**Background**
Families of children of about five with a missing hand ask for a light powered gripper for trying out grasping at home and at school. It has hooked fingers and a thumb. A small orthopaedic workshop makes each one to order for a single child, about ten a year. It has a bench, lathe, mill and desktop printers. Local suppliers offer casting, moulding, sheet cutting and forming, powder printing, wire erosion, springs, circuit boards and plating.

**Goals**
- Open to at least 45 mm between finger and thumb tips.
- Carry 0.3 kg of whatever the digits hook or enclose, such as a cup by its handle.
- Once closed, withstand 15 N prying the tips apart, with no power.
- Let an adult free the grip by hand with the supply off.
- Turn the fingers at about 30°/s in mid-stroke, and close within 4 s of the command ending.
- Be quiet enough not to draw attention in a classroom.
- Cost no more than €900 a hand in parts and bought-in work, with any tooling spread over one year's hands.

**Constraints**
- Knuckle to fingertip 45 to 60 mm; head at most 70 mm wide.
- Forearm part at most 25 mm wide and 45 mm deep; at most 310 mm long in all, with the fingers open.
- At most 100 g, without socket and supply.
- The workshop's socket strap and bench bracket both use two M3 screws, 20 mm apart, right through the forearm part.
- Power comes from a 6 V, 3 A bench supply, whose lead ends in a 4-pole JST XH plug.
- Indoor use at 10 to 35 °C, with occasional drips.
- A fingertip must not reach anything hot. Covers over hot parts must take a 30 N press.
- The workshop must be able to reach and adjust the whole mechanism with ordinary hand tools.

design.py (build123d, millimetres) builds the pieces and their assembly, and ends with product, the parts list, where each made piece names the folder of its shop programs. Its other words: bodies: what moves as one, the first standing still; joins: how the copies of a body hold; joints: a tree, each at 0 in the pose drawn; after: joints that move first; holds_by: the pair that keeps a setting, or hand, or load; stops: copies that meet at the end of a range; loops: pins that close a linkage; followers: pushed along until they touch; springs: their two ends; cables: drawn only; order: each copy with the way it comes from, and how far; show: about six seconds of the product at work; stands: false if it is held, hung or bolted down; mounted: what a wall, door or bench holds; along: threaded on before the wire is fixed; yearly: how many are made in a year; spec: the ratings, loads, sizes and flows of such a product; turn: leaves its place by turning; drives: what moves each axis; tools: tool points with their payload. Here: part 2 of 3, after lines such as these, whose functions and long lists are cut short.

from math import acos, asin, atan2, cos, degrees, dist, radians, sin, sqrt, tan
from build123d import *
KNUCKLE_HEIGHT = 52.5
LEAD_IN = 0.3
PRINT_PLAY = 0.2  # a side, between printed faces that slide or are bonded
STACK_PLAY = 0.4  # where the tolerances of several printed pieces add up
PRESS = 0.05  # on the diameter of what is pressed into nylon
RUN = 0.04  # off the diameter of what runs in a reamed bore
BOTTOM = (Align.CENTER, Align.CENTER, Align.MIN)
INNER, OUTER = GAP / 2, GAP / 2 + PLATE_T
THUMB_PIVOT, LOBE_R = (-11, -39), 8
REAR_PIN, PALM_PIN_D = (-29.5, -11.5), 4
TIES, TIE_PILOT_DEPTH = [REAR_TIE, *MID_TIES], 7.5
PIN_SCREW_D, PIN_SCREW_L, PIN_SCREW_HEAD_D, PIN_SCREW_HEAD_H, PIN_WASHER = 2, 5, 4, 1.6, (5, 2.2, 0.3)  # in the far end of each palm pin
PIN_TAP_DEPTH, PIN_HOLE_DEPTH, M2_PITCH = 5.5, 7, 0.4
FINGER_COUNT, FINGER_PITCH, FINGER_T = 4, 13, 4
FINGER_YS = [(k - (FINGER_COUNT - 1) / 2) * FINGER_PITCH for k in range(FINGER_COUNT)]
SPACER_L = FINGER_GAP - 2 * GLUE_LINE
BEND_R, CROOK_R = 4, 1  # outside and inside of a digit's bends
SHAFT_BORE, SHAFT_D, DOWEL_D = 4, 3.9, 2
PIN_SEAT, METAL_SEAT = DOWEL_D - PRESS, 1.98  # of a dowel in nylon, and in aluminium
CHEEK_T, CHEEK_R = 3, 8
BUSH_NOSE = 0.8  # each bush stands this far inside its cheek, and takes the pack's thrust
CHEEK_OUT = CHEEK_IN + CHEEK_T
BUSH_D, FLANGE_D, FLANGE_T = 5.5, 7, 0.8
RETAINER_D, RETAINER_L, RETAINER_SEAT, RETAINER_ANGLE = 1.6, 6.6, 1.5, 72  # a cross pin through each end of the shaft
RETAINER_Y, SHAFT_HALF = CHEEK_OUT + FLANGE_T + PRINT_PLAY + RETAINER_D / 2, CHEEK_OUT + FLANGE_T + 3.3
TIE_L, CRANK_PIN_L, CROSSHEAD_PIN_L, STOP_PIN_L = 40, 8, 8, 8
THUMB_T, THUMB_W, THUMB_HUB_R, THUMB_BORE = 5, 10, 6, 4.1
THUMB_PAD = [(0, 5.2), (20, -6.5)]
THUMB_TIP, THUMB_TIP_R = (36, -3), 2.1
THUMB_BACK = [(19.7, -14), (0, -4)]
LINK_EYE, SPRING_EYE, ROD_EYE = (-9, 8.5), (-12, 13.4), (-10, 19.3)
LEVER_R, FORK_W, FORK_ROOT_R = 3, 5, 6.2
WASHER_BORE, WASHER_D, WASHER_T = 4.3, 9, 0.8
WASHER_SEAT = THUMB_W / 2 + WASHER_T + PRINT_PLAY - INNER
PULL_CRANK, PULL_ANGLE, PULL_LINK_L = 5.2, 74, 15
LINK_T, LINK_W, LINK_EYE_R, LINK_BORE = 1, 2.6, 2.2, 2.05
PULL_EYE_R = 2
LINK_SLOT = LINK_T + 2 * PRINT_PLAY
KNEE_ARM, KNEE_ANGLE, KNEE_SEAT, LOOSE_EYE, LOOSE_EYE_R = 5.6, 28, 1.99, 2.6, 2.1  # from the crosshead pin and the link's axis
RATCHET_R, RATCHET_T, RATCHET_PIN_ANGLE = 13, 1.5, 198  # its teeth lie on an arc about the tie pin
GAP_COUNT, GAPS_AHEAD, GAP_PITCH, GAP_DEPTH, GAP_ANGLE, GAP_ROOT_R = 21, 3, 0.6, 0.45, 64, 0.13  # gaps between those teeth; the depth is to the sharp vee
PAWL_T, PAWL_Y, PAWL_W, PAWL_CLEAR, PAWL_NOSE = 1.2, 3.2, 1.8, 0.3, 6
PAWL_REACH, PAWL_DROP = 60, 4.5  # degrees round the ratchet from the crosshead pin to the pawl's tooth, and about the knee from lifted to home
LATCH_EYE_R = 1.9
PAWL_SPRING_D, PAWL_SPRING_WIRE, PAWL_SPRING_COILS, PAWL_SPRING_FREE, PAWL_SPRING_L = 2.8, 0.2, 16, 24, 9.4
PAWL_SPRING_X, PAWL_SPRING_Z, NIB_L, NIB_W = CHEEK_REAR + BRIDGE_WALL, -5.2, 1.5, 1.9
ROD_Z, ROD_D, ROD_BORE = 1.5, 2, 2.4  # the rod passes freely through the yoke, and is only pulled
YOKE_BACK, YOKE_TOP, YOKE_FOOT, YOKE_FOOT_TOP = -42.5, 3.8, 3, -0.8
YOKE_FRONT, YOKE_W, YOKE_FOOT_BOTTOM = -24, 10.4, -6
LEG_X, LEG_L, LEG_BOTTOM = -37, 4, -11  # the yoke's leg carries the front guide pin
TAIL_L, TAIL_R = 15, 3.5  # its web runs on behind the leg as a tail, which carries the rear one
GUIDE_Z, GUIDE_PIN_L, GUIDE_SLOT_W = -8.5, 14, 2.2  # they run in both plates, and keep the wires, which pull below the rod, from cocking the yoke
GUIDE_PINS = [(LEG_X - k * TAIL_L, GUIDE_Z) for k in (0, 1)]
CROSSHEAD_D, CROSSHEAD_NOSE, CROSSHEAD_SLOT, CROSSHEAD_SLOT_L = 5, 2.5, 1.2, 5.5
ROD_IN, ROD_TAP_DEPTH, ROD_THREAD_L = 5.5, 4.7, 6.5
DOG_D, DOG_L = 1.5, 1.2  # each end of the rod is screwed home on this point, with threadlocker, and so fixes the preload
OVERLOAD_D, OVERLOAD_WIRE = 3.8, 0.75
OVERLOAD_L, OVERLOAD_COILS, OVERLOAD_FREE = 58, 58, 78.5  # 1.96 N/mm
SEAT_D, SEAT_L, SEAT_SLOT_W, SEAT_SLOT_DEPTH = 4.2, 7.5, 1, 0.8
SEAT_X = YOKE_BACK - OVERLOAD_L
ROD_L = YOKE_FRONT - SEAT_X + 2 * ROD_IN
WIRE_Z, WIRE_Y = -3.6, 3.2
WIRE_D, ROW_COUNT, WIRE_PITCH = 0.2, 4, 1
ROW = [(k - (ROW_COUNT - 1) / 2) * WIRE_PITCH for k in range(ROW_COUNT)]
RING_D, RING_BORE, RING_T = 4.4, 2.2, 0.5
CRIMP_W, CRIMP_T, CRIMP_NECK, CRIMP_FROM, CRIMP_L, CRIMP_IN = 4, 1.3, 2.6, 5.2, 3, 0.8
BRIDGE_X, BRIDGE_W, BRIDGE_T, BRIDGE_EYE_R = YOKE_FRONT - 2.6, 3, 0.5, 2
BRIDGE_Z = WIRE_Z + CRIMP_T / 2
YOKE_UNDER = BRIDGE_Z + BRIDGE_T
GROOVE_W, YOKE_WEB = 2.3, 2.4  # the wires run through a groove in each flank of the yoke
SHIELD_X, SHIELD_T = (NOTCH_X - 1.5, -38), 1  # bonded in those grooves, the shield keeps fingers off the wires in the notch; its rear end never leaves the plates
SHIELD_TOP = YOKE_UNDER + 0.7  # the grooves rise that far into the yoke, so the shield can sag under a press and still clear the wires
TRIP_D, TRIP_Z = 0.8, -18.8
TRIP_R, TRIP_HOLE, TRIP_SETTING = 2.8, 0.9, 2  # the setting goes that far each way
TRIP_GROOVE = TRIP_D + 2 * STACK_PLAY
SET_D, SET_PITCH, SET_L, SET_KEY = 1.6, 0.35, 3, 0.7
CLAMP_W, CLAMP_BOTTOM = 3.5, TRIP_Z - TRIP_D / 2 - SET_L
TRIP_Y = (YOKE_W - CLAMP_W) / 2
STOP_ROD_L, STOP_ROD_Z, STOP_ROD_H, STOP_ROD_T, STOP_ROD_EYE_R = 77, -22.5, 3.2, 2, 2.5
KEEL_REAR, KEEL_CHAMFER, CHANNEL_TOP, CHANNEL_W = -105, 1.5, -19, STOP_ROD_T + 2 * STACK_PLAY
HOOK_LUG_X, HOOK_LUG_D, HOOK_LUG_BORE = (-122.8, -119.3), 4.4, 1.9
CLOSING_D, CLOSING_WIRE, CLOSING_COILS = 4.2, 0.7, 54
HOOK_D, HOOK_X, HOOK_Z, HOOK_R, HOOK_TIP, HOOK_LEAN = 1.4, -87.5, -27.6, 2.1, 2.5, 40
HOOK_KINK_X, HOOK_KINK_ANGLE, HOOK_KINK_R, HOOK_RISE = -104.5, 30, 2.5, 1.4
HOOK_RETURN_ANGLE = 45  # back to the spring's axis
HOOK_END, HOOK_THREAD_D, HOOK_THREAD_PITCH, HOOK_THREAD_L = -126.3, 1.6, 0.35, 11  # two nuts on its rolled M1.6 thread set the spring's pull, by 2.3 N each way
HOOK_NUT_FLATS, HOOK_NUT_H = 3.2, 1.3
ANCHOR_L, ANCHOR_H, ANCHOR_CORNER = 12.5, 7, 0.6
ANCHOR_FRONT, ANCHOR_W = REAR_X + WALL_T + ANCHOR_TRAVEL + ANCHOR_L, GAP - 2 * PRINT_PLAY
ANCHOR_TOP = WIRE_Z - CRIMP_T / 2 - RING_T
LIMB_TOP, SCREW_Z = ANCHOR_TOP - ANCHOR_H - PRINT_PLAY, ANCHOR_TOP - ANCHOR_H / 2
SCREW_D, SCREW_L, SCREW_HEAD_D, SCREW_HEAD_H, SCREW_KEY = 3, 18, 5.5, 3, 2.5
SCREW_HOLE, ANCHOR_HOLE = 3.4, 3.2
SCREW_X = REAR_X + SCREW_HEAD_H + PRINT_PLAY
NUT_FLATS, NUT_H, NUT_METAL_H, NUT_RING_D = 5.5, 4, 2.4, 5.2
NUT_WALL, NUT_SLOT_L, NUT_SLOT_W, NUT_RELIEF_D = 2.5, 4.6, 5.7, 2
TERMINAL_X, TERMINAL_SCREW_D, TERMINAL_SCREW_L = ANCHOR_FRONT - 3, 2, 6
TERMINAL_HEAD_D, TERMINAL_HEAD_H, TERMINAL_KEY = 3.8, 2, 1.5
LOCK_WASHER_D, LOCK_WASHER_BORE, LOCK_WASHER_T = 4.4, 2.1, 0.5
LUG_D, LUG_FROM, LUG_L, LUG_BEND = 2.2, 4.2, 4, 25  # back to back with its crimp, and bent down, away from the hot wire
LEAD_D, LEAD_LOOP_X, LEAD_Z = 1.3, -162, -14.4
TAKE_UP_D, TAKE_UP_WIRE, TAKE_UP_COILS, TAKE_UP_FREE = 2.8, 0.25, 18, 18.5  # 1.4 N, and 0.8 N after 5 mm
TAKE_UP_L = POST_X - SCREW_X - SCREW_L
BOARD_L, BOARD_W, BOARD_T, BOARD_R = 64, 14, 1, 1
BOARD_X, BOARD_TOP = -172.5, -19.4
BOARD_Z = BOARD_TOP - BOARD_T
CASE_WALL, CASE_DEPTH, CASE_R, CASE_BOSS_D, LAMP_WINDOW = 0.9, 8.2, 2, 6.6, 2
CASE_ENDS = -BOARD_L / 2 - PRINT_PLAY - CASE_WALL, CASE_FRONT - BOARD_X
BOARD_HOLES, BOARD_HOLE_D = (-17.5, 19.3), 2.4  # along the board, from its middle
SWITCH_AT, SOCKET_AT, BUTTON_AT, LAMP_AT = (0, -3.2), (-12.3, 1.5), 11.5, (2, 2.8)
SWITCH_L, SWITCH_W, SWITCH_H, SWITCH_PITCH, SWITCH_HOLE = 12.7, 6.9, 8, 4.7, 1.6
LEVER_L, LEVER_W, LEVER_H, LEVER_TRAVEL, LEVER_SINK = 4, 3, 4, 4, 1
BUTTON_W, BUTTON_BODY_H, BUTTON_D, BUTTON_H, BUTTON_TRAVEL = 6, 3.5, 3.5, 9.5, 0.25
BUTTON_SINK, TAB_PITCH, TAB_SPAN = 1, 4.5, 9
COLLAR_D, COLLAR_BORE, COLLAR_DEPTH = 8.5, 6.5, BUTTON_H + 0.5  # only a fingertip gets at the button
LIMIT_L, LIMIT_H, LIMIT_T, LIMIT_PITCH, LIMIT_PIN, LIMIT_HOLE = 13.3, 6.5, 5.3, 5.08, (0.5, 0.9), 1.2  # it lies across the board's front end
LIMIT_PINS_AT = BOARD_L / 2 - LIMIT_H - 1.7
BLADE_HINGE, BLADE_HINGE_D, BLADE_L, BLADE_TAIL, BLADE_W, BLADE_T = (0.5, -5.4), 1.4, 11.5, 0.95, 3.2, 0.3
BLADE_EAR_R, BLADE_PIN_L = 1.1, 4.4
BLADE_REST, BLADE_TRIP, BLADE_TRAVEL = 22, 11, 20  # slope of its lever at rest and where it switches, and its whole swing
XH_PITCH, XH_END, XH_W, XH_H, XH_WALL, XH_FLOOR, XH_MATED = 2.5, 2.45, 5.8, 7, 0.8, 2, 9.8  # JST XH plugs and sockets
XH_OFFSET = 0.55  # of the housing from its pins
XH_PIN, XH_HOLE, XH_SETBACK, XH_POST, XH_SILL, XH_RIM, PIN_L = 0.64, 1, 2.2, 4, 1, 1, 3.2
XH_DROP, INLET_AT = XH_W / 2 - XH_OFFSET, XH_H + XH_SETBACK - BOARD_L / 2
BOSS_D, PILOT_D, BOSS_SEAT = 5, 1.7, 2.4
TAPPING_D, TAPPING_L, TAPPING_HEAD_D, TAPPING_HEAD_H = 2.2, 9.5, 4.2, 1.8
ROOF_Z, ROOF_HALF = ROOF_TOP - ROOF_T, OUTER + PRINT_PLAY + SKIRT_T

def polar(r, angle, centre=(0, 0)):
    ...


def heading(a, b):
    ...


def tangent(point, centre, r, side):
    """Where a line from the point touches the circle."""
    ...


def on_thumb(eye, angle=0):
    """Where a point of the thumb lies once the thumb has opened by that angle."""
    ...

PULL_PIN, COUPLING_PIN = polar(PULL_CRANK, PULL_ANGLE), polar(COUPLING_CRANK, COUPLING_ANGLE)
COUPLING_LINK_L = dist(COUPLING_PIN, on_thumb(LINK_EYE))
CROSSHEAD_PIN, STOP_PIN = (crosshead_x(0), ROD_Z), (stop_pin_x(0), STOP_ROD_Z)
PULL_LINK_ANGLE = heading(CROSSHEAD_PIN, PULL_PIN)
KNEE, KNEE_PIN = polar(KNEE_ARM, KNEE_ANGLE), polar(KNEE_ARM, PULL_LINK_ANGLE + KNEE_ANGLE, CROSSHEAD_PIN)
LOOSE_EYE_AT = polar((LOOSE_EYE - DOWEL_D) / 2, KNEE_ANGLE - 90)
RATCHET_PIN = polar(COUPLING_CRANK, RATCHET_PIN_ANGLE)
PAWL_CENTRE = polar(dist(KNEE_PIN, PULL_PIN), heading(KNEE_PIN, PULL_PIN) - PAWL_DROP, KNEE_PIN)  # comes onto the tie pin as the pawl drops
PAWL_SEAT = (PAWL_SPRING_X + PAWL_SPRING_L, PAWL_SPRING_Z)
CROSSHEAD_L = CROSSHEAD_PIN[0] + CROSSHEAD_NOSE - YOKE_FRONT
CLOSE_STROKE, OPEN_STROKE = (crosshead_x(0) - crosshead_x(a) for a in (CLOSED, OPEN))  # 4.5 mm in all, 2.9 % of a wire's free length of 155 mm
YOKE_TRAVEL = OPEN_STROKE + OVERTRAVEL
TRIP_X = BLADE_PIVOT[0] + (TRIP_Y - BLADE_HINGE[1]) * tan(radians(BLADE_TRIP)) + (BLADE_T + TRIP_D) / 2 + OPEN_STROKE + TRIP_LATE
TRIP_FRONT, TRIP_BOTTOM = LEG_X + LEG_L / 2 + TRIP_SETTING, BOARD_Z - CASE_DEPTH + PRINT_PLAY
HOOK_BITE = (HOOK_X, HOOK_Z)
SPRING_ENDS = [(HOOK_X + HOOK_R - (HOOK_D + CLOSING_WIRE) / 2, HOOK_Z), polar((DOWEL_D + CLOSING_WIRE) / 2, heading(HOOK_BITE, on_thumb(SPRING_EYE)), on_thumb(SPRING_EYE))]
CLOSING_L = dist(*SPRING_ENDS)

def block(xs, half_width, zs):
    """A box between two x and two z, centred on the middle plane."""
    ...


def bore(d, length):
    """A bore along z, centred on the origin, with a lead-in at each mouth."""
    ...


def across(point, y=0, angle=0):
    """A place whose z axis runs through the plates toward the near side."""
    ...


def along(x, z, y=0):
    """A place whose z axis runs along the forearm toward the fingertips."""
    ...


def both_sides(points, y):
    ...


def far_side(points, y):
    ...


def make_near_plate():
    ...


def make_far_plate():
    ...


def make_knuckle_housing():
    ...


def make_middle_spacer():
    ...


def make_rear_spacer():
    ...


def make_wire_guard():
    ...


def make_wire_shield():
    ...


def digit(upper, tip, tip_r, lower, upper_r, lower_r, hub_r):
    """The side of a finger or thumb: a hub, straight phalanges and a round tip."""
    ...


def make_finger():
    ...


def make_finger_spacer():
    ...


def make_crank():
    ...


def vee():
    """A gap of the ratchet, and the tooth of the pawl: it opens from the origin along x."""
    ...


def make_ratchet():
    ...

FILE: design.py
def make_pawl():
    tooth, root = vee(), heading(PAWL_CENTRE, CROSSHEAD_PIN)
    inside, outside = RATCHET_R + PAWL_CLEAR, RATCHET_R + PAWL_CLEAR + PAWL_W
    with BuildPart() as pawl:
        with BuildSketch():
            with Locations(PAWL_CENTRE):
                Circle(outside)
            Polygon(PAWL_CENTRE, *[polar(2 * outside, root + a, PAWL_CENTRE) for a in (0, PAWL_REACH + PAWL_NOSE)], align=None, mode=Mode.INTERSECT)
            with Locations(PAWL_SEAT):  # heel and nib for the spring
                Rectangle(2 * PAWL_SPRING_D, PAWL_SPRING_D + PRINT_PLAY, align=(Align.MIN, Align.CENTER))
                RectangleRounded(2 * NIB_L, NIB_W, 2 * LEAD_IN)
            with Locations(PAWL_CENTRE):
                Circle(inside, mode=Mode.SUBTRACT)
                with PolarLocations(RATCHET_R - GAP_DEPTH, 1, root + PAWL_REACH):
                    add(tooth)
            with Locations(polar(KNEE_ARM / 2, PULL_LINK_ANGLE + KNEE_ANGLE, CROSSHEAD_PIN)):
                Rectangle(KNEE_ARM, LINK_W, rotation=PULL_LINK_ANGLE + KNEE_ANGLE)
            for eye, d in ((CROSSHEAD_PIN, LINK_BORE), (KNEE_PIN, KNEE_SEAT)):
                with Locations(eye):
                    Circle(LATCH_EYE_R)
                    Circle(d / 2, mode=Mode.SUBTRACT)
        extrude(amount=PAWL_T / 2, both=True)
    return pawl.part


def make_thumb():
    side = digit(THUMB_PAD, THUMB_TIP, THUMB_TIP_R, THUMB_BACK, CROOK_R, BEND_R, THUMB_HUB_R)
    eyes = [(0, 0), ROD_EYE, SPRING_EYE, LINK_EYE]
    with BuildPart() as thumb:
        with BuildSketch():  # forked lever inside the palm
            Polygon(*eyes, align=None)
            offset(amount=LEVER_R)
        extrude(amount=THUMB_W / 2, both=True)
        with BuildSketch():
            Circle(2 * dist((0, 0), ROD_EYE))
            Circle(FORK_ROOT_R, mode=Mode.SUBTRACT)
        extrude(amount=FORK_W / 2, both=True, mode=Mode.SUBTRACT)
        for eye, slot in ((LINK_EYE, LINK_SLOT), (ROD_EYE, CHANNEL_W)):  # bosses that centre the link and the stop rod
            with BuildSketch(Plane.XY.offset(slot / 2), Plane.XY.offset(-FORK_W / 2)):
                with Locations(eye):
                    Circle(LINK_EYE_R)
            extrude(amount=(FORK_W - slot) / 2)
        Cylinder(THUMB_HUB_R, THUMB_W)
        extrude(side, amount=THUMB_T / 2, both=True)
        with Locations(*[(0, 0, s * THUMB_W / 2) for s in (-1, 1)]):  # seats that keep the washers captive
            Cylinder(WASHER_D / 2 + PRINT_PLAY, 2 * WASHER_SEAT, mode=Mode.SUBTRACT)
        add(bore(THUMB_BORE, THUMB_W - 2 * WASHER_SEAT), mode=Mode.SUBTRACT)
        with Locations(*eyes[1:]):
            add(bore(PIN_SEAT, THUMB_W), mode=Mode.SUBTRACT)
    return thumb.part


def make_shaft_retainer():
    with BuildPart() as retainer:
        Cylinder(RETAINER_D / 2, RETAINER_L)
        chamfer(retainer.edges().filter_by(GeomType.CIRCLE), LEAD_IN)
    return retainer.part


def make_driver_case():
    floor, top, (rear, front) = -CASE_DEPTH, ROOF_Z - PRINT_PLAY - BOARD_Z, CASE_ENDS
    trip = TRIP_X - YOKE_TRAVEL - TRIP_SETTING - BOARD_X, TRIP_X - CLOSE_STROKE + TRIP_SETTING - BOARD_X
    with BuildPart() as case:  # its origin is the middle of the board's underside
        add(block(CASE_ENDS, OUTER, (floor, top)))
        fillet(case.faces().sort_by(Axis.Z)[0].edges().filter_by(Axis.X), CASE_R)
        add(block((rear + CASE_WALL, front - CASE_WALL), OUTER - CASE_WALL, (floor + CASE_WALL, top)), mode=Mode.SUBTRACT)
        for x in BOARD_HOLES:
            with Locations((x, 0, floor)):
                Cylinder(CASE_BOSS_D / 2, -floor, align=BOTTOM)
                Cylinder(TAPPING_HEAD_D / 2 + PRINT_PLAY, -floor - BOSS_SEAT, align=BOTTOM, mode=Mode.SUBTRACT)
                Cylinder(BOARD_HOLE_D / 2, -floor, align=BOTTOM, mode=Mode.SUBTRACT)
        with BuildSketch(Plane.XY.offset(floor)):  # windows for main switch, button and lamp
            with Locations(SWITCH_AT):
                Rectangle(SWITCH_L + 2 * STACK_PLAY, SWITCH_W + 2 * STACK_PLAY)
            with Locations((BUTTON_AT, 0)):
                Circle(BUTTON_D / 2 + STACK_PLAY)
            with Locations(LAMP_AT):
                Circle(LAMP_WINDOW / 2)
            with Locations((sum(trip) / 2, TRIP_Y)):  # this slot guides the trip wire's leg, shows its setting, and drains the case
                SlotCenterToCenter(trip[1] - trip[0], TRIP_GROOVE)
        extrude(amount=CASE_WALL, mode=Mode.SUBTRACT)
        with Locations((BUTTON_AT, 0, -COLLAR_DEPTH)):
            add(tube(COLLAR_D, COLLAR_BORE, COLLAR_DEPTH - CASE_DEPTH))
        add(block((rear, -BOARD_L / 2), 1.5 * XH_PITCH + XH_END + STACK_PLAY, (-XH_W - STACK_PLAY, 0)), mode=Mode.SUBTRACT)  # mouth of the supply socket
        with Locations((front, TRIP_Y, TRIP_Z - TRIP_R - BOARD_Z)):  # this notch keeps the trip wire in its groove
            Box(2 * CASE_WALL, TRIP_GROOVE, CASE_DEPTH, align=BOTTOM, mode=Mode.SUBTRACT)
    return case.part


def make_knuckle_shaft():
    with BuildPart() as shaft:
        Cylinder(SHAFT_D / 2, 2 * SHAFT_HALF)
        chamfer(shaft.edges().filter_by(GeomType.CIRCLE), LEAD_IN)
        with Locations(along(0, -RETAINER_Y), along(0, RETAINER_Y)):
            Cylinder(RETAINER_SEAT / 2, SHAFT_BORE, mode=Mode.SUBTRACT)
    return shaft.part


def make_knuckle_bush():
    with BuildPart() as bush:  # the flange stands on z = 0
        with BuildSketch(Plane.XZ):
            body, r, nose = (BUSH_D + PRESS) / 2, SHAFT_BORE / 2, -CHEEK_T - BUSH_NOSE
            Polygon((r, nose), (body - LEAD_IN, nose), (body, nose + LEAD_IN), (body, 0), (FLANGE_D / 2, 0), (FLANGE_D / 2, FLANGE_T),
                    (r + LEAD_IN, FLANGE_T), (r, FLANGE_T - LEAD_IN), align=None)
        revolve(axis=Axis.Z)
    return bush.part


def tapped_hole(tap_depth, hole_depth):
    """A blind M2 hole that runs up from the origin."""
    with BuildPart() as tool:
        Cylinder(ROD_D / 2, tap_depth, align=BOTTOM)
        Cylinder((ROD_D - M2_PITCH) / 2, hole_depth, align=BOTTOM)
    return tool.part


def make_palm_pin():
    with BuildPart() as pin:  # its far end stands on z = 0
        Cylinder((PALM_PIN_D - RUN) / 2, 2 * OUTER, align=BOTTOM)
        chamfer(pin.edges().filter_by(GeomType.CIRCLE), LEAD_IN)
        add(tapped_hole(PIN_TAP_DEPTH, PIN_HOLE_DEPTH), mode=Mode.SUBTRACT)
    return pin.part


def link(length, width=LINK_W, thickness=LINK_T, eye_r=LINK_EYE_R, bores=(LINK_BORE, LINK_BORE)):
    with BuildPart() as part:
        with BuildSketch():
            Rectangle(length, width, align=(Align.MIN, Align.CENTER))
            for x, d in zip((0, length), bores):
                with Locations((x, 0)):
                    Circle(eye_r)
                    Circle(d / 2, mode=Mode.SUBTRACT)
        extrude(amount=thickness)
    return part.part


def make_pull_link():
    front = (PULL_LINK_L, 0)
    with BuildPart() as part:
        with BuildSketch():
            Rectangle(PULL_LINK_L, LINK_W, align=(Align.MIN, Align.CENTER))
            Polygon((KNEE[0] - PULL_EYE_R, 0), front, tangent(front, KNEE, PULL_EYE_R, 1), (KNEE[0] - PULL_EYE_R, KNEE[1]), align=None)
            for eye, r, d in ((LOOSE_EYE_AT, LOOSE_EYE_R, LOOSE_EYE), (KNEE, PULL_EYE_R, LINK_BORE), (front, PULL_EYE_R, LINK_BORE)):
                with Locations(eye):
                    Circle(r)
                    Circle(d / 2, mode=Mode.SUBTRACT)
        extrude(amount=LINK_T)
    return part.part


def make_coupling_link():
    return link(COUPLING_LINK_L)


def make_stop_rod():
    return link(STOP_ROD_L, STOP_ROD_H, STOP_ROD_T, STOP_ROD_EYE_R, (PIN_SEAT, LINK_BORE))


def make_wire_bridge():
    return link(2 * WIRE_Y, BRIDGE_W, BRIDGE_T, BRIDGE_EYE_R, (RING_BORE, RING_BORE))


def make_crosshead():
    with BuildPart() as head:  # the yoke bears on its end at z = 0
        Cylinder((CROSSHEAD_D - 2 * RUN) / 2, CROSSHEAD_L, align=BOTTOM)
        chamfer(head.edges().filter_by(GeomType.CIRCLE), LEAD_IN)
        add(tapped_hole(ROD_TAP_DEPTH, ROD_IN), mode=Mode.SUBTRACT)
        with Locations((0, 0, CROSSHEAD_L - CROSSHEAD_SLOT_L)):
            Box(CROSSHEAD_D, CROSSHEAD_SLOT, CROSSHEAD_SLOT_L, align=BOTTOM, mode=Mode.SUBTRACT)
        with Locations(across((0, CROSSHEAD_L - CROSSHEAD_NOSE))):
            Cylinder(METAL_SEAT / 2, CROSSHEAD_D, mode=Mode.SUBTRACT)
    return head.part


def make_pull_rod():
    with BuildPart() as rod:
        with Locations((0, 0, DOG_L)):
            Cylinder(ROD_D / 2, ROD_L - 2 * DOG_L, align=BOTTOM)
        chamfer(rod.edges().filter_by(GeomType.CIRCLE), (ROD_D - DOG_D) / 2)
        Cylinder(DOG_D / 2, ROD_L, align=BOTTOM)
    return rod.part


def make_spring_seat():
    with BuildPart() as seat:  # the spring bears on its end at z = 0
        Cylinder(SEAT_D / 2, SEAT_L, align=BOTTOM)
        chamfer(seat.edges().filter_by(GeomType.CIRCLE), LEAD_IN)
        add(tapped_hole(ROD_TAP_DEPTH, ROD_IN), mode=Mode.SUBTRACT)
        with Locations((0, 0, SEAT_L - SEAT_SLOT_DEPTH)):  # for the screwdriver
            Box(SEAT_D, SEAT_SLOT_W, SEAT_SLOT_DEPTH, align=BOTTOM, mode=Mode.SUBTRACT)
    return seat.part

def make_yoke():
    heel, toe, calf = YOKE_BACK - YOKE_FOOT, LEG_X + LEG_L / 2, LEG_X - LEG_L / 2
    with BuildPart() as yoke:
        with BuildSketch(Plane.XZ):
            Polygon((YOKE_FRONT, YOKE_TOP), (YOKE_BACK, YOKE_TOP), (YOKE_BACK, YOKE_FOOT_TOP), (heel, YOKE_FOOT_TOP), (heel, YOKE_UNDER), (YOKE_FRONT, YOKE_UNDER), align=None)
        extrude(amount=YOKE_W / 2, both=True)
        with BuildSketch(Plane.XY.offset(LEG_BOTTOM)) as leg:  # leg and tail
            with Locations((calf, 0)):
                Rectangle(LEG_L, YOKE_W, align=(Align.MIN, Align.CENTER))
                Rectangle(TAIL_L, YOKE_WEB, align=(Align.MAX, Align.CENTER))
            fillet(leg.vertices().sort_by_distance((calf, 0))[:2], TAIL_R)
        extrude(amount=YOKE_UNDER - LEG_BOTTOM)
        add(block((calf - TAIL_L, heel), YOKE_WEB / 2, (YOKE_FOOT_BOTTOM, YOKE_UNDER)), mode=Mode.SUBTRACT)
        with BuildSketch(Plane.XY.offset(SHIELD_TOP)):  # a groove along each flank for a row of wires and a prong of the shield
            with Locations(((heel + toe) / 2, 0)):
                Rectangle(toe - heel, YOKE_W)
                Rectangle(toe - heel, YOKE_WEB, mode=Mode.SUBTRACT)
        extrude(amount=-GROOVE_W, mode=Mode.SUBTRACT)
        with Locations(along((YOKE_BACK + YOKE_FRONT) / 2, ROD_Z)):
            Cylinder(ROD_BORE / 2, YOKE_FRONT - YOKE_BACK, mode=Mode.SUBTRACT)
        with Locations(*[(BRIDGE_X, y, YOKE_TOP) for y in (-WIRE_Y, WIRE_Y)]):
            Hole(TERMINAL_SCREW_D / 2)
        for pin, width in zip(GUIDE_PINS, (YOKE_W, YOKE_WEB)):
            with Locations(across(pin)):
                add(bore(LINK_BORE, width), mode=Mode.SUBTRACT)
        with Locations((LEG_X, TRIP_Y, CLAMP_BOTTOM)):  # clamp of the trip wire
            Box(LEG_L, CLAMP_W, LEG_BOTTOM - CLAMP_BOTTOM, align=BOTTOM)
            Cylinder(SET_D / 2, TRIP_Z - CLAMP_BOTTOM + SET_PITCH, align=BOTTOM, mode=Mode.SUBTRACT)
        with Locations(along(LEG_X, TRIP_Z, TRIP_Y)):
            add(bore(TRIP_HOLE, LEG_L), mode=Mode.SUBTRACT)
    return yoke.part


NUT_SLOT_X = NUT_WALL + NUT_SLOT_L / 2 - ANCHOR_L


def make_anchor_block():
    with BuildPart() as anchor:  # its origin is the middle of its upper front edge
        add(block((-ANCHOR_L, 0), ANCHOR_W / 2, (-ANCHOR_H, 0)))
        chamfer(anchor.edges().filter_by(Axis.Z), ANCHOR_CORNER)
        with Locations(*[(TERMINAL_X - ANCHOR_FRONT, y) for y in (-WIRE_Y, WIRE_Y)]):
            Hole(TERMINAL_SCREW_D / 2)
        with BuildSketch():  # the locknut's slot holds it by its flats; the rear corners are relieved for the cutter
            with Locations((NUT_SLOT_X, 0)):
                RectangleRounded(NUT_SLOT_L, NUT_SLOT_W, NUT_RELIEF_D / 2)
            with Locations((NUT_WALL - ANCHOR_L + NUT_RELIEF_D / 2, 0)), GridLocations(0, NUT_SLOT_W - NUT_RELIEF_D, 1, 2):
                SlotCenterToCenter(NUT_RELIEF_D, NUT_RELIEF_D)
        extrude(amount=-ANCHOR_H, mode=Mode.SUBTRACT)
        with Locations(along(-ANCHOR_L, SCREW_Z - ANCHOR_TOP)):
            Cylinder(ANCHOR_HOLE / 2, ANCHOR_L, align=BOTTOM, mode=Mode.SUBTRACT)
    return anchor.part


def tube(d, bore_d, length):
    with BuildPart() as part:
        Cylinder(d / 2, length, align=BOTTOM)
        Hole(bore_d / 2)
    return part.part


def make_overload_spring():
    return tube(OVERLOAD_D, OVERLOAD_D - 2 * OVERLOAD_WIRE, OVERLOAD_L)


def make_take_up_spring():
    return tube(TAKE_UP_D, TAKE_UP_D - 2 * TAKE_UP_WIRE, TAKE_UP_L)


def make_pawl_spring():
    return tube(PAWL_SPRING_D, PAWL_SPRING_D - 2 * PAWL_SPRING_WIRE, PAWL_SPRING_L)


def make_closing_spring():
    mean = CLOSING_D - CLOSING_WIRE
    coils = tube(CLOSING_D, CLOSING_D - 2 * CLOSING_WIRE, CLOSING_L - 2 * mean)
    with BuildPart() as spring:
        with BuildSketch(Plane.XZ):  # a loop at each end
            with Locations((0, CLOSING_L / 2)):
                SlotOverall(CLOSING_L + CLOSING_WIRE / 2, mean + CLOSING_WIRE / 2, rotation=90)
                SlotOverall(CLOSING_L - CLOSING_WIRE / 2, mean - CLOSING_WIRE / 2, rotation=90, mode=Mode.SUBTRACT)
        extrude(amount=CLOSING_WIRE / 4, both=True)
        with Locations((0, 0, mean)):
            add(coils)
    return spring.part


# Centre lines of the bent wires, from their front tips: straights (length) and bends (angle, radius)
HOOK_UP, HOOK_DOWN = radians(HOOK_KINK_ANGLE), radians(HOOK_RETURN_ANGLE)
HOOK_FALL = (HOOK_R + HOOK_RISE * sin(HOOK_UP) + 2 * HOOK_KINK_R * (cos(HOOK_DOWN) - cos(HOOK_UP))) / sin(HOOK_DOWN)
HOOK_KINK_L = 2 * HOOK_KINK_R * (sin(HOOK_UP) + sin(HOOK_DOWN)) + HOOK_RISE * cos(HOOK_UP) + HOOK_FALL * cos(HOOK_DOWN)
HOOK_PATH = [HOOK_TIP, (180, HOOK_R), HOOK_X - HOOK_KINK_X, (-HOOK_KINK_ANGLE, HOOK_KINK_R), HOOK_RISE, (HOOK_KINK_ANGLE + HOOK_RETURN_ANGLE, HOOK_KINK_R), HOOK_FALL,
             (-HOOK_RETURN_ANGLE, HOOK_KINK_R), HOOK_KINK_X - HOOK_KINK_L - HOOK_END]
TRIP_PATH = [TRIP_FRONT - TRIP_X - TRIP_R, (90, TRIP_R), TRIP_Z - TRIP_BOTTOM - TRIP_R]


def bent_wire(d, start, way, path):
    with BuildPart() as wire:
        with BuildLine() as line:
            end, onward = Vector(start), Vector(way)
            for step in path:
                edge = JernArc(end, onward, step[1], step[0]) if isinstance(step, tuple) else Line(end, end + onward * step)
                end, onward = edge @ 1, edge % 1
        with BuildSketch(Plane(start, z_dir=way)):
            Circle(d / 2)
        sweep(path=line.wire())
    return wire.part


def make_spring_hook():  # its origin is the middle of the front bend
    wire = bent_wire(HOOK_D, (-HOOK_TIP, -HOOK_R, 0), (1, 0, 0), HOOK_PATH)
    with BuildPart() as hook:
        add(wire)
        with Locations(along(HOOK_END - HOOK_X, 0)):
            Cylinder(HOOK_THREAD_D / 2, HOOK_THREAD_L, align=BOTTOM)
    return hook.part


def make_trip_wire():
    return bent_wire(TRIP_D, (0, 0, 0), (-1, 0, 0), TRIP_PATH)


def make_driver_board():
    with BuildPart() as board:
        with BuildSketch():
            RectangleRounded(BOARD_L, BOARD_W, BOARD_R)
            with Locations(*[(x, 0) for x in BOARD_HOLES]):
                Circle(BOARD_HOLE_D / 2, mode=Mode.SUBTRACT)
            with Locations(SWITCH_AT), GridLocations(SWITCH_PITCH, 0, 3, 1):
                Circle(SWITCH_HOLE / 2, mode=Mode.SUBTRACT)
            with Locations((LIMIT_PINS_AT, 0)), GridLocations(0, LIMIT_PITCH, 1, 3):
                Circle(LIMIT_HOLE / 2, mode=Mode.SUBTRACT)
            for place, poles in ((SOCKET_AT, 2), ((INLET_AT, 0), 4)):
                with Locations(place), GridLocations(0, XH_PITCH, 1, poles):
                    Circle(XH_HOLE / 2, mode=Mode.SUBTRACT)
        extrude(amount=BOARD_T)
    return board.part


# Bought parts


def make_sma_wire():
    tail = TERMINAL_X + CRIMP_FROM + CRIMP_L - CRIMP_IN
    with BuildPart() as wire:
        Cylinder(WIRE_D / 2, BRIDGE_X - CRIMP_FROM - tail, align=(Align.CENTER, Align.CENTER, Align.MAX))
    return wire.part


def ring(neck_l, neck_w):
    with BuildSketch() as sketch:
        Circle(RING_D / 2)
        Rectangle(neck_l + RING_T, neck_w, align=(Align.MIN, Align.CENTER))
        Circle(RING_BORE / 2, mode=Mode.SUBTRACT)
    return sketch.sketch


def make_wire_crimp():
    tongue = ring(CRIMP_FROM, CRIMP_NECK)
    with BuildPart() as crimp:  # the ring lies on z = 0, and the flat barrel stands on the same side, flush with its back
        extrude(tongue, amount=RING_T)
        add(block((CRIMP_FROM, CRIMP_FROM + CRIMP_L), CRIMP_W / 2, (0, CRIMP_T)))
        with Locations(*[along(CRIMP_FROM, CRIMP_T / 2, y) for y in ROW]):
            Cylinder((WIRE_D + 0.02) / 2, CRIMP_L, align=BOTTOM, mode=Mode.SUBTRACT)
    return crimp.part


def make_lead_lug():
    tongue = ring(LUG_FROM, LUG_D - 0.4)
    with BuildPart() as lug:
        extrude(tongue, amount=RING_T)
        with Locations(Location((LUG_FROM, 0, 0), (0, -LUG_BEND, 0)) * along(0, LUG_D / 2)):
            Cylinder(LUG_D / 2, LUG_L, align=BOTTOM)
            Cylinder(LEAD_D / 2, LUG_L, align=BOTTOM, mode=Mode.SUBTRACT)
    return lug.part


def make_thrust_washer():
    return tube(WASHER_D, WASHER_BORE, WASHER_T)


def dowel(length):
    with BuildPart() as pin:
        Cylinder(DOWEL_D / 2, length, align=BOTTOM)
        chamfer(pin.edges().filter_by(GeomType.CIRCLE), 0.2)
    return pin.part


def make_tie_pin():
    return dowel(TIE_L)


def make_crank_pin():
    return dowel(CRANK_PIN_L)


def make_lever_pin():
    return dowel(THUMB_W)


def make_stop_pin():
    return dowel(STOP_PIN_L)


def make_guide_pin():
    return dowel(GUIDE_PIN_L)


def make_crosshead_pin():
    return dowel(CROSSHEAD_PIN_L)


def make_knee_pin():
    return dowel(CROSSHEAD_PIN_L)


def make_locknut():
    with BuildPart() as nut:
        with BuildSketch():
            RegularPolygon(NUT_FLATS / 2, 6, major_radius=False)
        extrude(amount=NUT_METAL_H)
        Cylinder(NUT_RING_D / 2, NUT_H, align=BOTTOM)
        Hole(SCREW_D / 2)
    return nut.part


def make_hook_nut():
    with BuildPart() as nut:
        with BuildSketch():
            RegularPolygon(HOOK_NUT_FLATS / 2, 6, major_radius=False)
        extrude(amount=HOOK_NUT_H)
        Hole(HOOK_THREAD_D / 2)
    return nut.part


def make_set_screw():
    with BuildPart() as screw:
        with Locations((0, 0, -SET_L)):
            Cylinder(SET_D / 2, SET_L, align=BOTTOM)
        chamfer(screw.faces().sort_by(Axis.Z)[0].edges(), 0.2)
        with BuildSketch():
            RegularPolygon(SET_KEY / 2, 6, major_radius=False)
        extrude(amount=-SET_L / 3, mode=Mode.SUBTRACT)
    return screw.part


def make_lock_washer():
    return tube(LOCK_WASHER_D, LOCK_WASHER_BORE, LOCK_WASHER_T)


def cap_screw(d, length, head_d, head_h, key):
    with BuildPart() as screw:
        Cylinder(head_d / 2, head_h, align=BOTTOM)
        with Locations((0, 0, -length)):
            Cylinder(d / 2, length, align=BOTTOM)
        with BuildSketch(Plane.XY.offset(head_h)):
            RegularPolygon(key / 2, 6, major_radius=False)
        extrude(amount=-head_h / 2, mode=Mode.SUBTRACT)
    return screw.part


def make_tension_screw():
    return cap_screw(SCREW_D, SCREW_L, SCREW_HEAD_D, SCREW_HEAD_H, SCREW_KEY)


def make_terminal_screw():
    return cap_screw(TERMINAL_SCREW_D, TERMINAL_SCREW_L, TERMINAL_HEAD_D, TERMINAL_HEAD_H, TERMINAL_KEY)


def pan_screw(d, length, point, head_d, head_h):
    with BuildPart() as screw:
        with Locations((0, 0, -length)):
            Cylinder(d / 2, length, align=BOTTOM)
        chamfer(screw.faces().sort_by(Axis.Z)[0].edges(), point)
        Cylinder(head_d / 2, head_h, align=BOTTOM)
        fillet(screw.faces().sort_by(Axis.Z)[-1].edges(), 0.8)
        with Locations((0, 0, head_h)), PolarLocations(0, 2, angular_range=180):  # cross recess
            Box(d, 0.5, 2, mode=Mode.SUBTRACT)
    return screw.part


def make_case_screw():
    return pan_screw(TAPPING_D, TAPPING_L, 0.9, TAPPING_HEAD_D, TAPPING_HEAD_H)


def make_plate_screw():
    return make_case_screw()


def make_pin_screw():
    return pan_screw(PIN_SCREW_D, PIN_SCREW_L, M2_PITCH / 2, PIN_SCREW_HEAD_D, PIN_SCREW_HEAD_H)


def make_pin_washer():
    return tube(*PIN_WASHER)


def make_limit_switch():
    pins = LIMIT_PINS_AT - BOARD_L / 2
    with BuildPart() as body:  # it hangs under the board, with its face on x = 0
        add(block((-LIMIT_H, 0), LIMIT_L / 2, (-LIMIT_T, 0)))
        with Locations((*BLADE_HINGE, -LIMIT_T / 2)):
            with Locations(*[(0, 0, side * (LIMIT_T + BLADE_W + 2 * RUN) / 4) for side in (-1, 1)]):  # ears of the lever's hinge
                Cylinder(BLADE_EAR_R, (LIMIT_T - BLADE_W) / 2 - RUN)
            Cylinder(BLADE_HINGE_D / 2 + RUN, BLADE_PIN_L + 2 * RUN, mode=Mode.SUBTRACT)
        with Locations((pins, 0, -LIMIT_T / 2)), GridLocations(0, LIMIT_PITCH, 1, 3):
            Box(*LIMIT_PIN, LIMIT_T / 2 + PIN_L, align=BOTTOM)
            Box(-LIMIT_H - pins, *LIMIT_PIN[::-1], align=(Align.MIN, Align.CENTER, Align.MIN))
    return body.part


def make_limit_lever():
    with BuildPart() as lever:
        with Locations(Location((*BLADE_HINGE, -LIMIT_T / 2), (0, 0, -BLADE_REST))):
            Cylinder(BLADE_HINGE_D / 2, BLADE_PIN_L)
            with Locations((0, (BLADE_L - BLADE_TAIL) / 2)):  # at rest its tail lies on the case
                Box(BLADE_T, BLADE_L + BLADE_TAIL, BLADE_W)
    return lever.part


def make_main_switch():
    with BuildPart() as body:
        Box(SWITCH_L, SWITCH_W, SWITCH_H, align=BOTTOM)
        with Locations((0, 0, SWITCH_H)):
            Box(LEVER_L + LEVER_TRAVEL, LEVER_W + PRINT_PLAY, 2 * LEVER_SINK + RUN, mode=Mode.SUBTRACT)
        with Locations((0, 0, -PIN_L)), GridLocations(SWITCH_PITCH, 0, 3, 1):
            Box(1.2, 0.4, PIN_L, align=BOTTOM)
    return body.part


def make_main_switch_lever():
    with BuildPart() as lever:
        with Locations((-LEVER_TRAVEL / 2, 0, SWITCH_H - LEVER_SINK)):
            Box(LEVER_L, LEVER_W, LEVER_H + LEVER_SINK, align=BOTTOM)
    return lever.part


def make_button_switch():
    with BuildPart() as body:
        Box(BUTTON_W, BUTTON_W, BUTTON_BODY_H, align=BOTTOM)
        with GridLocations(TAB_PITCH, 0, 2, 1):  # solder tabs
            Box(0.7, TAB_SPAN, 0.3, align=BOTTOM)
        with Locations((0, 0, BUTTON_BODY_H)):
            Cylinder(BUTTON_D / 2 + 0.1, 2 * (BUTTON_SINK + BUTTON_TRAVEL), mode=Mode.SUBTRACT)
    return body.part


def make_button():
    with BuildPart() as button:
        with Locations((0, 0, BUTTON_BODY_H - BUTTON_SINK)):
            Cylinder(BUTTON_D / 2, BUTTON_H - BUTTON_BODY_H + BUTTON_SINK, align=BOTTOM)
        chamfer(button.faces().sort_by(Axis.Z)[-1].edges(), LEAD_IN)
    return button.part


def xh_housing(poles):
    """A keyed JST XH socket with its mouth toward +z and its poles along y."""
    length = (poles - 1) * XH_PITCH + 2 * XH_END
    with BuildPart() as socket:
        with Locations((XH_OFFSET, 0)):
            Box(XH_W, length, XH_H, align=BOTTOM)
            with Locations((0, 0, XH_FLOOR)):
                Box(XH_W - 2 * XH_WALL, length - 2 * XH_WALL, XH_H, align=BOTTOM, mode=Mode.SUBTRACT)
                with Locations(((XH_W - XH_WALL) / 2, 0, XH_SILL)):
                    Box(XH_WALL, XH_PITCH, XH_H, align=BOTTOM, mode=Mode.SUBTRACT)
        with Locations((0, 0, XH_FLOOR)), GridLocations(0, XH_PITCH, 1, poles):
            Box(XH_PIN, XH_PIN, XH_POST, align=BOTTOM)
    return socket.part


SIDE_ENTRY = Location((-XH_SETBACK, 0, -XH_DROP), (0, -90, 180))


def side_socket(poles):
    """It hangs under z = 0, with its pins on the origin and its mouth toward -x."""
    housing = xh_housing(poles)
    with BuildPart() as socket:
        add(housing.moved(SIDE_ENTRY))
        with Locations((0, 0, -XH_DROP)), GridLocations(0, XH_PITCH, 1, poles):
            Box(XH_SETBACK, XH_PIN, XH_PIN, align=(Align.MAX, Align.CENTER, Align.MIN))
            Box(XH_PIN, XH_PIN, XH_DROP + PIN_L, align=BOTTOM)
    return socket.part


def make_wire_socket():
    return side_socket(2)


def make_supply_socket():
    return side_socket(4)


def make_wire_plug():
    with BuildPart() as plug:
        with Locations((XH_OFFSET, 0, XH_FLOOR)):
            Box(XH_W - 2 * XH_WALL, XH_PITCH + 2 * (XH_END - XH_WALL) + PRESS, XH_MATED - XH_FLOOR, align=BOTTOM)
            with Locations(((XH_W - XH_WALL) / 2, 0, XH_SILL)):  # key
                Box(XH_WALL, XH_PITCH, XH_MATED - XH_FLOOR - XH_SILL, align=BOTTOM)
        with Locations((XH_OFFSET, 0, XH_MATED - XH_RIM)):
            Box(XH_W, XH_PITCH + 2 * XH_END, XH_RIM, align=BOTTOM)
        with GridLocations(0, XH_PITCH, 1, 2):
            Box(XH_PIN, XH_PIN, XH_FLOOR + XH_POST, align=BOTTOM, mode=Mode.SUBTRACT)
            with Locations((0, 0, XH_MATED - XH_RIM)):
                Cylinder(LEAD_D / 2 + 0.1, 2 * XH_RIM, mode=Mode.SUBTRACT)
    return plug.part


if __name__ == "__main__":
    hand = Location((0, 0, KNUCKLE_HEIGHT))
    pcb = hand * Location((BOARD_X, 0, BOARD_Z))
    under, rearward = Rotation(180, 0, 0), Rotation(0, 180, 0)
    outlet, limit = pcb * Location((*SOCKET_AT, BOARD_T)) * rearward, pcb * Location((BOARD_L / 2, 0, 0))
    finger, spacer, bush, retainer, washer = make_finger(), make_finger_spacer(), make_knuckle_bush(), make_shaft_retainer(), make_thrust_washer()
    palm_pin, lever_pin, wire, crimp, lug = make_palm_pin(), make_lever_pin(), make_sma_wire(), make_wire_crimp(), make_lead_lug()
    lock_washer, terminal_screw, case_screw = make_lock_washer(), make_terminal_screw(), make_case_screw()
    plate_screw, pin_screw, pin_washer, hook_nut = make_plate_screw(), make_pin_screw(), make_pin_washer(), make_hook_nut()
    crank_pin, ratchet, pawl, pawl_spring = make_crank_pin(), make_ratchet(), make_pawl(), make_pawl_spring()
    guide_pin = make_guide_pin()
    rows, palm_pins = (-WIRE_Y, WIRE_Y), (THUMB_PIVOT, REAR_PIN)
    terminals = [*[Location((TERMINAL_X, y, ANCHOR_TOP + RING_T)) for y in rows], *[Location((BRIDGE_X, y, BRIDGE_Z)) * rearward for y in rows]]
    assembly = Compound(children=[
        hand * across((0, 0), INNER) * make_far_plate(),  # Far plate-1
        hand * across((0, 0), -INNER) * make_near_plate(),  # Near plate-1
        hand * make_middle_spacer(),  # Middle spacer-1
        hand * make_rear_spacer(),  # Rear spacer-1
        hand * make_knuckle_housing(),  # Knuckle housing-1
        *[hand * across(p, OUTER) * palm_pin for p in palm_pins],  # Palm pin
        *[hand * place * pin_washer for place in far_side(palm_pins, OUTER)],  # Pin washer
        *[hand * place * pin_screw for place in far_side(palm_pins, OUTER + PIN_WASHER[2])],  # Pin screw
        *[hand * place * plate_screw for place in far_side(TIES, OUTER)],  # Plate screw
        *[hand * place * bush for place in both_sides([(0, 0)], CHEEK_OUT)],  # Knuckle bush
        *[hand * across((0, 0), y) * finger for y in FINGER_YS],  # Finger
        *[hand * across((0, 0), y) * spacer for y in (-FINGER_PITCH, FINGER_PITCH)],  # Finger spacer
        hand * across((0, 0)) * make_crank(),  # Crank-1
        hand * across(PULL_PIN, TIE_L / 2) * make_tie_pin(),  # Tie pin-1
        *[hand * across(p, CRANK_PIN_L / 2) * crank_pin for p in (COUPLING_PIN, RATCHET_PIN)],  # Crank pin
        *[hand * across((0, 0), side * (SPACER_L - RATCHET_T) / 2) * ratchet for side in (-1, 1)],  # Ratchet
        hand * across((0, 0), 0, RETAINER_ANGLE) * make_knuckle_shaft(),  # Knuckle shaft-1
        *[hand * across((0, 0), y, RETAINER_ANGLE) * along(0, 0) * retainer for y in (-RETAINER_Y, RETAINER_Y)],  # Shaft retainer
        *[hand * place * washer for place in both_sides([THUMB_PIVOT], THUMB_W / 2 - WASHER_SEAT)],  # Thrust washer
        hand * across(THUMB_PIVOT) * make_thumb(),  # Thumb-1
        *[hand * across(on_thumb(eye), THUMB_W / 2) * lever_pin for eye in (LINK_EYE, SPRING_EYE, ROD_EYE)],  # Lever pin
        hand * across(on_thumb(LINK_EYE), LINK_T / 2, heading(on_thumb(LINK_EYE), COUPLING_PIN)) * make_coupling_link(),  # Coupling link-1
        hand * across(CROSSHEAD_PIN, LINK_T / 2, PULL_LINK_ANGLE) * make_pull_link(),  # Pull link-1
        hand * along(YOKE_FRONT, ROD_Z) * make_crosshead(),  # Crosshead-1
        hand * across(CROSSHEAD_PIN, CROSSHEAD_PIN_L / 2) * make_crosshead_pin(),  # Crosshead pin-1
        *[hand * across((0, 0), y) * pawl for y in (-PAWL_Y, PAWL_Y)],  # Pawl
        hand * across(KNEE_PIN, CROSSHEAD_PIN_L / 2) * make_knee_pin(),  # Knee pin-1
        *[hand * along(PAWL_SPRING_X, PAWL_SPRING_Z, y) * pawl_spring for y in (-PAWL_Y, PAWL_Y)],  # Pawl spring
        hand * along(SEAT_X - ROD_IN, ROD_Z) * make_pull_rod(),  # Pull rod-1
        hand * along(SEAT_X, ROD_Z) * under * make_spring_seat(),  # Spring seat-1
        hand * along(SEAT_X, ROD_Z) * make_overload_spring(),  # Overload spring-1
        hand * make_yoke(),  # Yoke-1
        *[hand * across(p, GUIDE_PIN_L / 2) * guide_pin for p in GUIDE_PINS],  # Guide pin
        hand * across((TRIP_FRONT, TRIP_Z), TRIP_Y) * make_trip_wire(),  # Trip wire-1
        hand * Location((LEG_X, TRIP_Y, CLAMP_BOTTOM)) * under * make_set_screw(),  # Set screw-1
        hand * Location((BRIDGE_X, -WIRE_Y, BRIDGE_Z), 90) * make_wire_bridge(),  # Wire bridge-1
        *[hand * along(BRIDGE_X - CRIMP_FROM, WIRE_Z, y + side) * wire for y in rows for side in ROW],  # SMA wire
        *[hand * place * crimp for place in terminals],  # Wire crimp
        hand * Location((0, 0, SHIELD_TOP - SHIELD_T)) * make_wire_shield(),  # Wire shield-1
        hand * across(STOP_PIN, STOP_ROD_T / 2, heading(STOP_PIN, on_thumb(ROD_EYE))) * make_stop_rod(),  # Stop rod-1
        hand * across(STOP_PIN, STOP_PIN_L / 2) * make_stop_pin(),  # Stop pin-1
        hand * across(HOOK_BITE) * Rotation(HOOK_LEAN, 0, 0) * make_spring_hook(),  # Spring hook-1
        *[hand * along(x, HOOK_Z) * hook_nut for x in (HOOK_LUG_X[1], HOOK_LUG_X[0] - HOOK_NUT_H)],  # Hook nut
        hand * along(*SPRING_ENDS[0]) * Rotation(0, -heading(*SPRING_ENDS), 0) * make_closing_spring(),  # Closing spring-1
        hand * Location((ANCHOR_FRONT, 0, ANCHOR_TOP)) * make_anchor_block(),  # Anchor block-1
        hand * along(SCREW_X, SCREW_Z) * under * make_tension_screw(),  # Tension screw-1
        hand * along(ANCHOR_FRONT - ANCHOR_L + NUT_WALL, SCREW_Z) * make_locknut(),  # Locknut-1
        hand * along(SCREW_X + SCREW_L, SCREW_Z) * make_take_up_spring(),  # Take-up spring-1
        *[hand * place * under * lug for place in terminals[:2]],  # Lead lug
        *[hand * place * Location((0, 0, RING_T)) * lock_washer for place in terminals],  # Lock washer
        *[hand * place * Location((0, 0, RING_T + LOCK_WASHER_T)) * terminal_screw for place in terminals],  # Terminal screw
        hand * make_wire_guard(),  # Wire guard-1
        pcb * make_driver_board(),  # Driver board-1
        outlet * make_wire_socket(),  # Wire socket-1
        outlet * SIDE_ENTRY * make_wire_plug(),  # Wire plug-1
        pcb * Location((INLET_AT, 0, 0)) * make_supply_socket(),  # Supply socket-1
        limit * make_limit_switch(),  # Limit switch-1
        limit * make_limit_lever(),  # Limit lever-1
        pcb * Location(SWITCH_AT) * under * make_main_switch(),  # Main switch-1
        pcb * Location(SWITCH_AT) * under * make_main_switch_lever(),  # Main switch lever-1
        pcb * Location((BUTTON_AT, 0, 0)) * under * make_button_switch(),  # Button switch-1
        pcb * Location((BUTTON_AT, 0, 0)) * under * make_button(),  # Button-1
        pcb * make_driver_case(),  # Driver case-1
        *[pcb * Location((x, 0, -BOSS_SEAT)) * under * case_screw for x in BOARD_HOLES],  # Case screw
    ])


def at(point, y=0):
    return [point[0], y, point[1] + KNUCKLE_HEIGHT]


def made(folder, material, finish, **more):
    return {"folder": folder, "material": material, "finish": finish, **more}


def copies(name, *numbers):
    return [f"{name}-{n}" for n in numbers]


def put(names, way, travel):
    return {"put": [names] if isinstance(names, str) else names, "from": way, "travel": travel}


def m2(male, start, end):
    return {"male": male, "d": ROD_D, "pitch": M2_PITCH, "from": [0, 0, start], "to": [0, 0, end]}


CREAM, TAN = "#d2b48a plastic", "#bd9a6c plastic"
SMA = "shape-memory wire actuator, 4 NiTi wires of 0.2, 155 between two flat M2 ring crimps, 90 C, 1.12 ohm, 2.5 A 7 W, 22 N"
SWITCH, BUTTON = "slide switch SPDT, 12.7 x 6.9, 4 mm travel, lever 4, 3 A", "tactile switch 6 x 6 x 9.5, surface mount, 3.5 N"
LIMIT = "sealed subminiature microswitch with lever, IP67, 13.3 x 6.5 x 5.3, 1.4 of overtravel, 0.8 N, 0.1 A, right-angle PCB pins"
FRONT, BACK, NEAR, FAR, ABOVE, BELOW = [1, 0, 0], [-1, 0, 0], [0, -1, 0], [0, 1, 0], [0, 0, 1], [0, 0, -1]
PACK = ["Finger-1", "Finger spacer-1", "Finger-2", "Crank-1", "Finger-3", "Finger spacer-2", "Finger-4"]
CRANK_PINS, RATCHETS, PAWLS, PAWL_SPRINGS = (copies(name, 1, 2) for name in ("Crank pin", "Ratchet", "Pawl", "Pawl spring"))
ROW_WIRES = [copies("SMA wire", *range(first, first + ROW_COUNT)) for first in (1, 1 + ROW_COUNT)]
LUG_END = polar(LUG_L - 1, -LUG_BEND, polar(LUG_D / 2, -90 - LUG_BEND, (TERMINAL_X + LUG_FROM, ANCHOR_TOP + RING_T)))
PLUG_END = (BOARD_X + SOCKET_AT[0] + XH_SETBACK + XH_MATED - XH_RIM, BOARD_TOP + XH_DROP)
LEAD_R = 3 * LEAD_D

LIFTED, LATCHED = {"latch": 0}, {"latch": PAWL_DROP}

product = {
    "name": "Child's prosthetic gripper with shape-memory drive",
    "yearly": 10,
    "pieces": {
        "Far plate": made("far_plate", "PA12", CREAM),
        "Near plate": made("near_plate", "PA12", CREAM),
        "Middle spacer": made("middle_spacer", "PA12", CREAM),
        "Rear spacer": made("rear_spacer", "PA12", CREAM),
        "Knuckle housing": made("knuckle_housing", "PA12", CREAM),
        "Finger": made("finger", "PA12", CREAM),
        "Finger spacer": made("finger_spacer", "PA12", CREAM),
        "Crank": made("crank", "PA12", CREAM),
        "Thumb": made("thumb", "PA12", CREAM),
        "Stop rod": made("stop_rod", "acetal (POM)", CREAM),
        "Wire guard": made("wire_guard", "PA12", CREAM),
        "Shaft retainer": made("shaft_retainer", "acetal (POM)", CREAM),
        "Driver case": made("driver_case", "PA12", CREAM),
        "Palm pin": made("palm_pin", "phenolic laminate", TAN, threads=[m2(False, 0, PIN_TAP_DEPTH)]),
        "Yoke": made("yoke", "phenolic laminate", TAN, threads=[
            *[{"male": False, "d": TERMINAL_SCREW_D, "pitch": M2_PITCH, "from": [BRIDGE_X, y, YOKE_UNDER], "to": [BRIDGE_X, y, YOKE_TOP]} for y in (-WIRE_Y, WIRE_Y)],
            {"male": False, "d": SET_D, "pitch": SET_PITCH, "from": [LEG_X, TRIP_Y, CLAMP_BOTTOM], "to": [LEG_X, TRIP_Y, TRIP_Z]}]),
        "Anchor block": made("anchor_block", "phenolic laminate", TAN),
        "Knuckle shaft": made("knuckle_shaft", "acetal (POM)", CREAM),
        "Knuckle bush": made("knuckle_bush", "phosphor bronze", "bronze"),
        "Crosshead": made("crosshead", "aluminium 7075-T6", "aluminium", threads=[m2(False, 0, ROD_TAP_DEPTH)]),
        "Spring seat": made("spring_seat", "aluminium 7075-T6", "aluminium", threads=[m2(False, 0, ROD_TAP_DEPTH)]),
        "Pull rod": made("pull_rod", "aluminium 7075-T6", "aluminium", threads=[m2(True, DOG_L, ROD_THREAD_L), m2(True, ROD_L - DOG_L, ROD_L - ROD_THREAD_L)]),
        "Trip wire": made("trip_wire", "stainless spring steel 301", "stainless steel"),
        "Wire shield": made("wire_shield", "phenolic laminate", "#4a3626 plastic"),
        "Wire bridge": made("wire_bridge", "brass C260", "brass"),
        "Pull link": made("pull_link", "brass C260", "brass"),
        "Coupling link": made("coupling_link", "brass C260", "brass"),
        "Ratchet": made("ratchet", "stainless spring steel 301", "stainless steel"),
        "Pawl": made("pawl", "stainless spring steel 301", "stainless steel"),
        "Pawl spring": made("pawl_spring", "spring steel", "blackened steel"),
        "Overload spring": made("overload_spring", "spring steel", "blackened steel"),
        "Take-up spring": made("take_up_spring", "spring steel", "blackened steel"),
        "Closing spring": made("closing_spring", "spring steel", "blackened steel"),
        "Spring hook": made("spring_hook", "steel C45", "blackened steel", threads=[
            {"male": True, "d": HOOK_THREAD_D, "pitch": HOOK_THREAD_PITCH, "from": [HOOK_END - HOOK_X, 0, 0], "to": [HOOK_END - HOOK_X + HOOK_THREAD_L, 0, 0]}]),
        "Driver board": made("driver_board", "FR4", "green plastic"),
        "SMA wire": {"bought": SMA, "material": "nickel-titanium", "finish": "blackened steel", "grams": 0.032},
        "Wire crimp": {"bought": SMA, "material": "brass", "finish": "brass", "grams": 0.22},
        "Lead lug": {"bought": "ring terminal 0.35 mm2, M2", "material": "copper", "finish": "tin", "grams": 0.17},
        "Thrust washer": {"bought": "ptfe washer M4, 4.3 x 9 x 0.8", "material": "ptfe", "finish": "white plastic", "grams": 0.085},
        "Tie pin": {"bought": "ISO2338 2x40"},
        "Crank pin": {"bought": "ISO2338 2x8"},
        "Lever pin": {"bought": "ISO2338 2x10"},
        "Hook nut": {"bought": "ISO4032 M1.6"},
        "Set screw": {"bought": "ISO4026 M1.6x3"},
        "Stop pin": {"bought": "grooved pin 2 x 8, ISO 8740", "material": "steel", "finish": "zinc steel", "grams": 0.2},
        "Guide pin": {"bought": "ISO2338 2x14"},
        "Crosshead pin": {"bought": "ISO2338 2x8"},
        "Knee pin": {"bought": "ISO2338 2x8"},
        "Tension screw": {"bought": "ISO4762 M3x18"},
        "Locknut": {"bought": "ISO10511 M3"},
        "Lock washer": {"bought": "spring lock washer M2, DIN 127 B, 2.1 x 4.4 x 0.5", "material": "spring steel", "finish": "zinc steel", "grams": 0.04},
        "Plate screw": {"bought": "TAPPING 2.2x9.5"},
        "Pin screw": {"bought": "ISO7045 M2x5"},
        "Pin washer": {"bought": "ISO7089 M2"},
        "Terminal screw": {"bought": "ISO4762 M2x6"},
        "Case screw": {"bought": "TAPPING 2.2x9.5"},
        "Wire socket": {"bought": "JST XH socket S2B-XH-A, 2 poles, 3 A", "material": "PA6", "finish": "white plastic", "grams": 0.25},
        "Wire plug": {"bought": "JST XH plug XHP-2, 2 poles, 3 A", "material": "PA6", "finish": "white plastic", "grams": 0.2},
        "Supply socket": {"bought": "JST XH socket S4B-XH-A, 4 poles, 3 A", "material": "PA6", "finish": "white plastic", "grams": 0.5},
        "Limit switch": {"bought": LIMIT, "material": "pbt", "finish": "black plastic", "grams": 0.52},
        "Limit lever": {"bought": LIMIT, "material": "stainless steel", "finish": "stainless steel", "grams": 0.1},
        "Main switch": {"bought": SWITCH, "material": "zinc steel", "finish": "zinc steel", "grams": 1.54},
        "Main switch lever": {"bought": SWITCH, "material": "pom", "finish": "black plastic", "grams": 0.3},
        "Button switch": {"bought": BUTTON, "material": "pa6", "finish": "black plastic", "grams": 0.25},
        "Button": {"bought": BUTTON, "material": "pom", "finish": "grey plastic", "grams": 0.09},
    },
    "bodies": {
        "frame": ["Near plate-1"],
        "fingers": [*PACK, "Tie pin-1", *CRANK_PINS, *RATCHETS, "Knuckle shaft-1", *copies("Shaft retainer", 1, 2)],
        "thumb": ["Thumb-1", *copies("Lever pin", 1, 2, 3), *copies("Thrust washer", 1, 2)],
        "coupling link": ["Coupling link-1"],
        "pull link": ["Pull link-1"],
        "pawls": [*PAWLS, "Knee pin-1"],
        "pull rod": ["Crosshead-1", "Crosshead pin-1", "Pull rod-1", "Spring seat-1", "Overload spring-1"],
        "yoke": ["Yoke-1", *copies("Guide pin", 1, 2), "Trip wire-1", "Set screw-1", "Wire bridge-1", "Wire shield-1", *ROW_WIRES[0], *ROW_WIRES[1],
                 *copies("Wire crimp", 3, 4), *copies("Lock washer", 3, 4), *copies("Terminal screw", 3, 4)],
        "anchor": ["Anchor block-1", "Tension screw-1", "Locknut-1", *copies("Lead lug", 1, 2), *copies("Wire crimp", 1, 2), *copies("Lock washer", 1, 2), *copies("Terminal screw", 1, 2)],
        "stop rod": ["Stop rod-1", "Stop pin-1"],
        "limit lever": ["Limit lever-1"],
        "switch lever": ["Main switch lever-1"],
        "button": ["Button-1"],
    },
    "joins": [
        *[["Near plate-1", part, "glue"] for part in ("Middle spacer-1", "Rear spacer-1", "Knuckle housing-1", *copies("Palm pin", 1, 2))],
        ["Palm pin-2", "Knuckle housing-1", "glue"],
        *[[a, b, "glue"] for a, b in zip(PACK, PACK[1:])],
        *[["Tie pin-1", part, "glue"] for part in PACK if part != "Crank-1"],
        *[[ratchet, part, "glue"] for ratchet, finger in zip(RATCHETS, copies("Finger", 2, 3)) for part in ("Crank-1", finger)],  # on both crank pins, with the pack's epoxy
        # What is pressed into plastic is also held: bushes and shaft by the retainers, crank pins by the fingers, lever pins by the plates, tie pin by glue, stop pin by its grooves.
        *[[part, "Knuckle shaft-1", "press"] for part in copies("Shaft retainer", 1, 2)],
        *[[part, "Knuckle housing-1", "press"] for part in copies("Knuckle bush", 1, 2)],
        *[[pin, "Crank-1", "press"] for pin in ("Tie pin-1", *CRANK_PINS, "Knuckle shaft-1")],
        *[[pin, "Thumb-1", "press"] for pin in copies("Lever pin", 1, 2, 3)],
        ["Stop pin-1", "Stop rod-1", "press"],
        ["Crosshead pin-1", "Crosshead-1", "press"],
        *[["Knee pin-1", pawl, "press"] for pawl in PAWLS],
        *[[wire, crimp, "crimp"] for row, crimp in zip(ROW_WIRES, copies("Wire crimp", 3, 4)) for wire in row],
        ["Wire shield-1", "Yoke-1", "glue"],
        *[[part, "Driver board-1", "solder"] for part in ("Wire socket-1", "Supply socket-1", "Limit switch-1", "Main switch-1", "Button switch-1")],
        ["Wire plug-1", "Wire socket-1", "press"],  # the plug's own friction lock
    ],
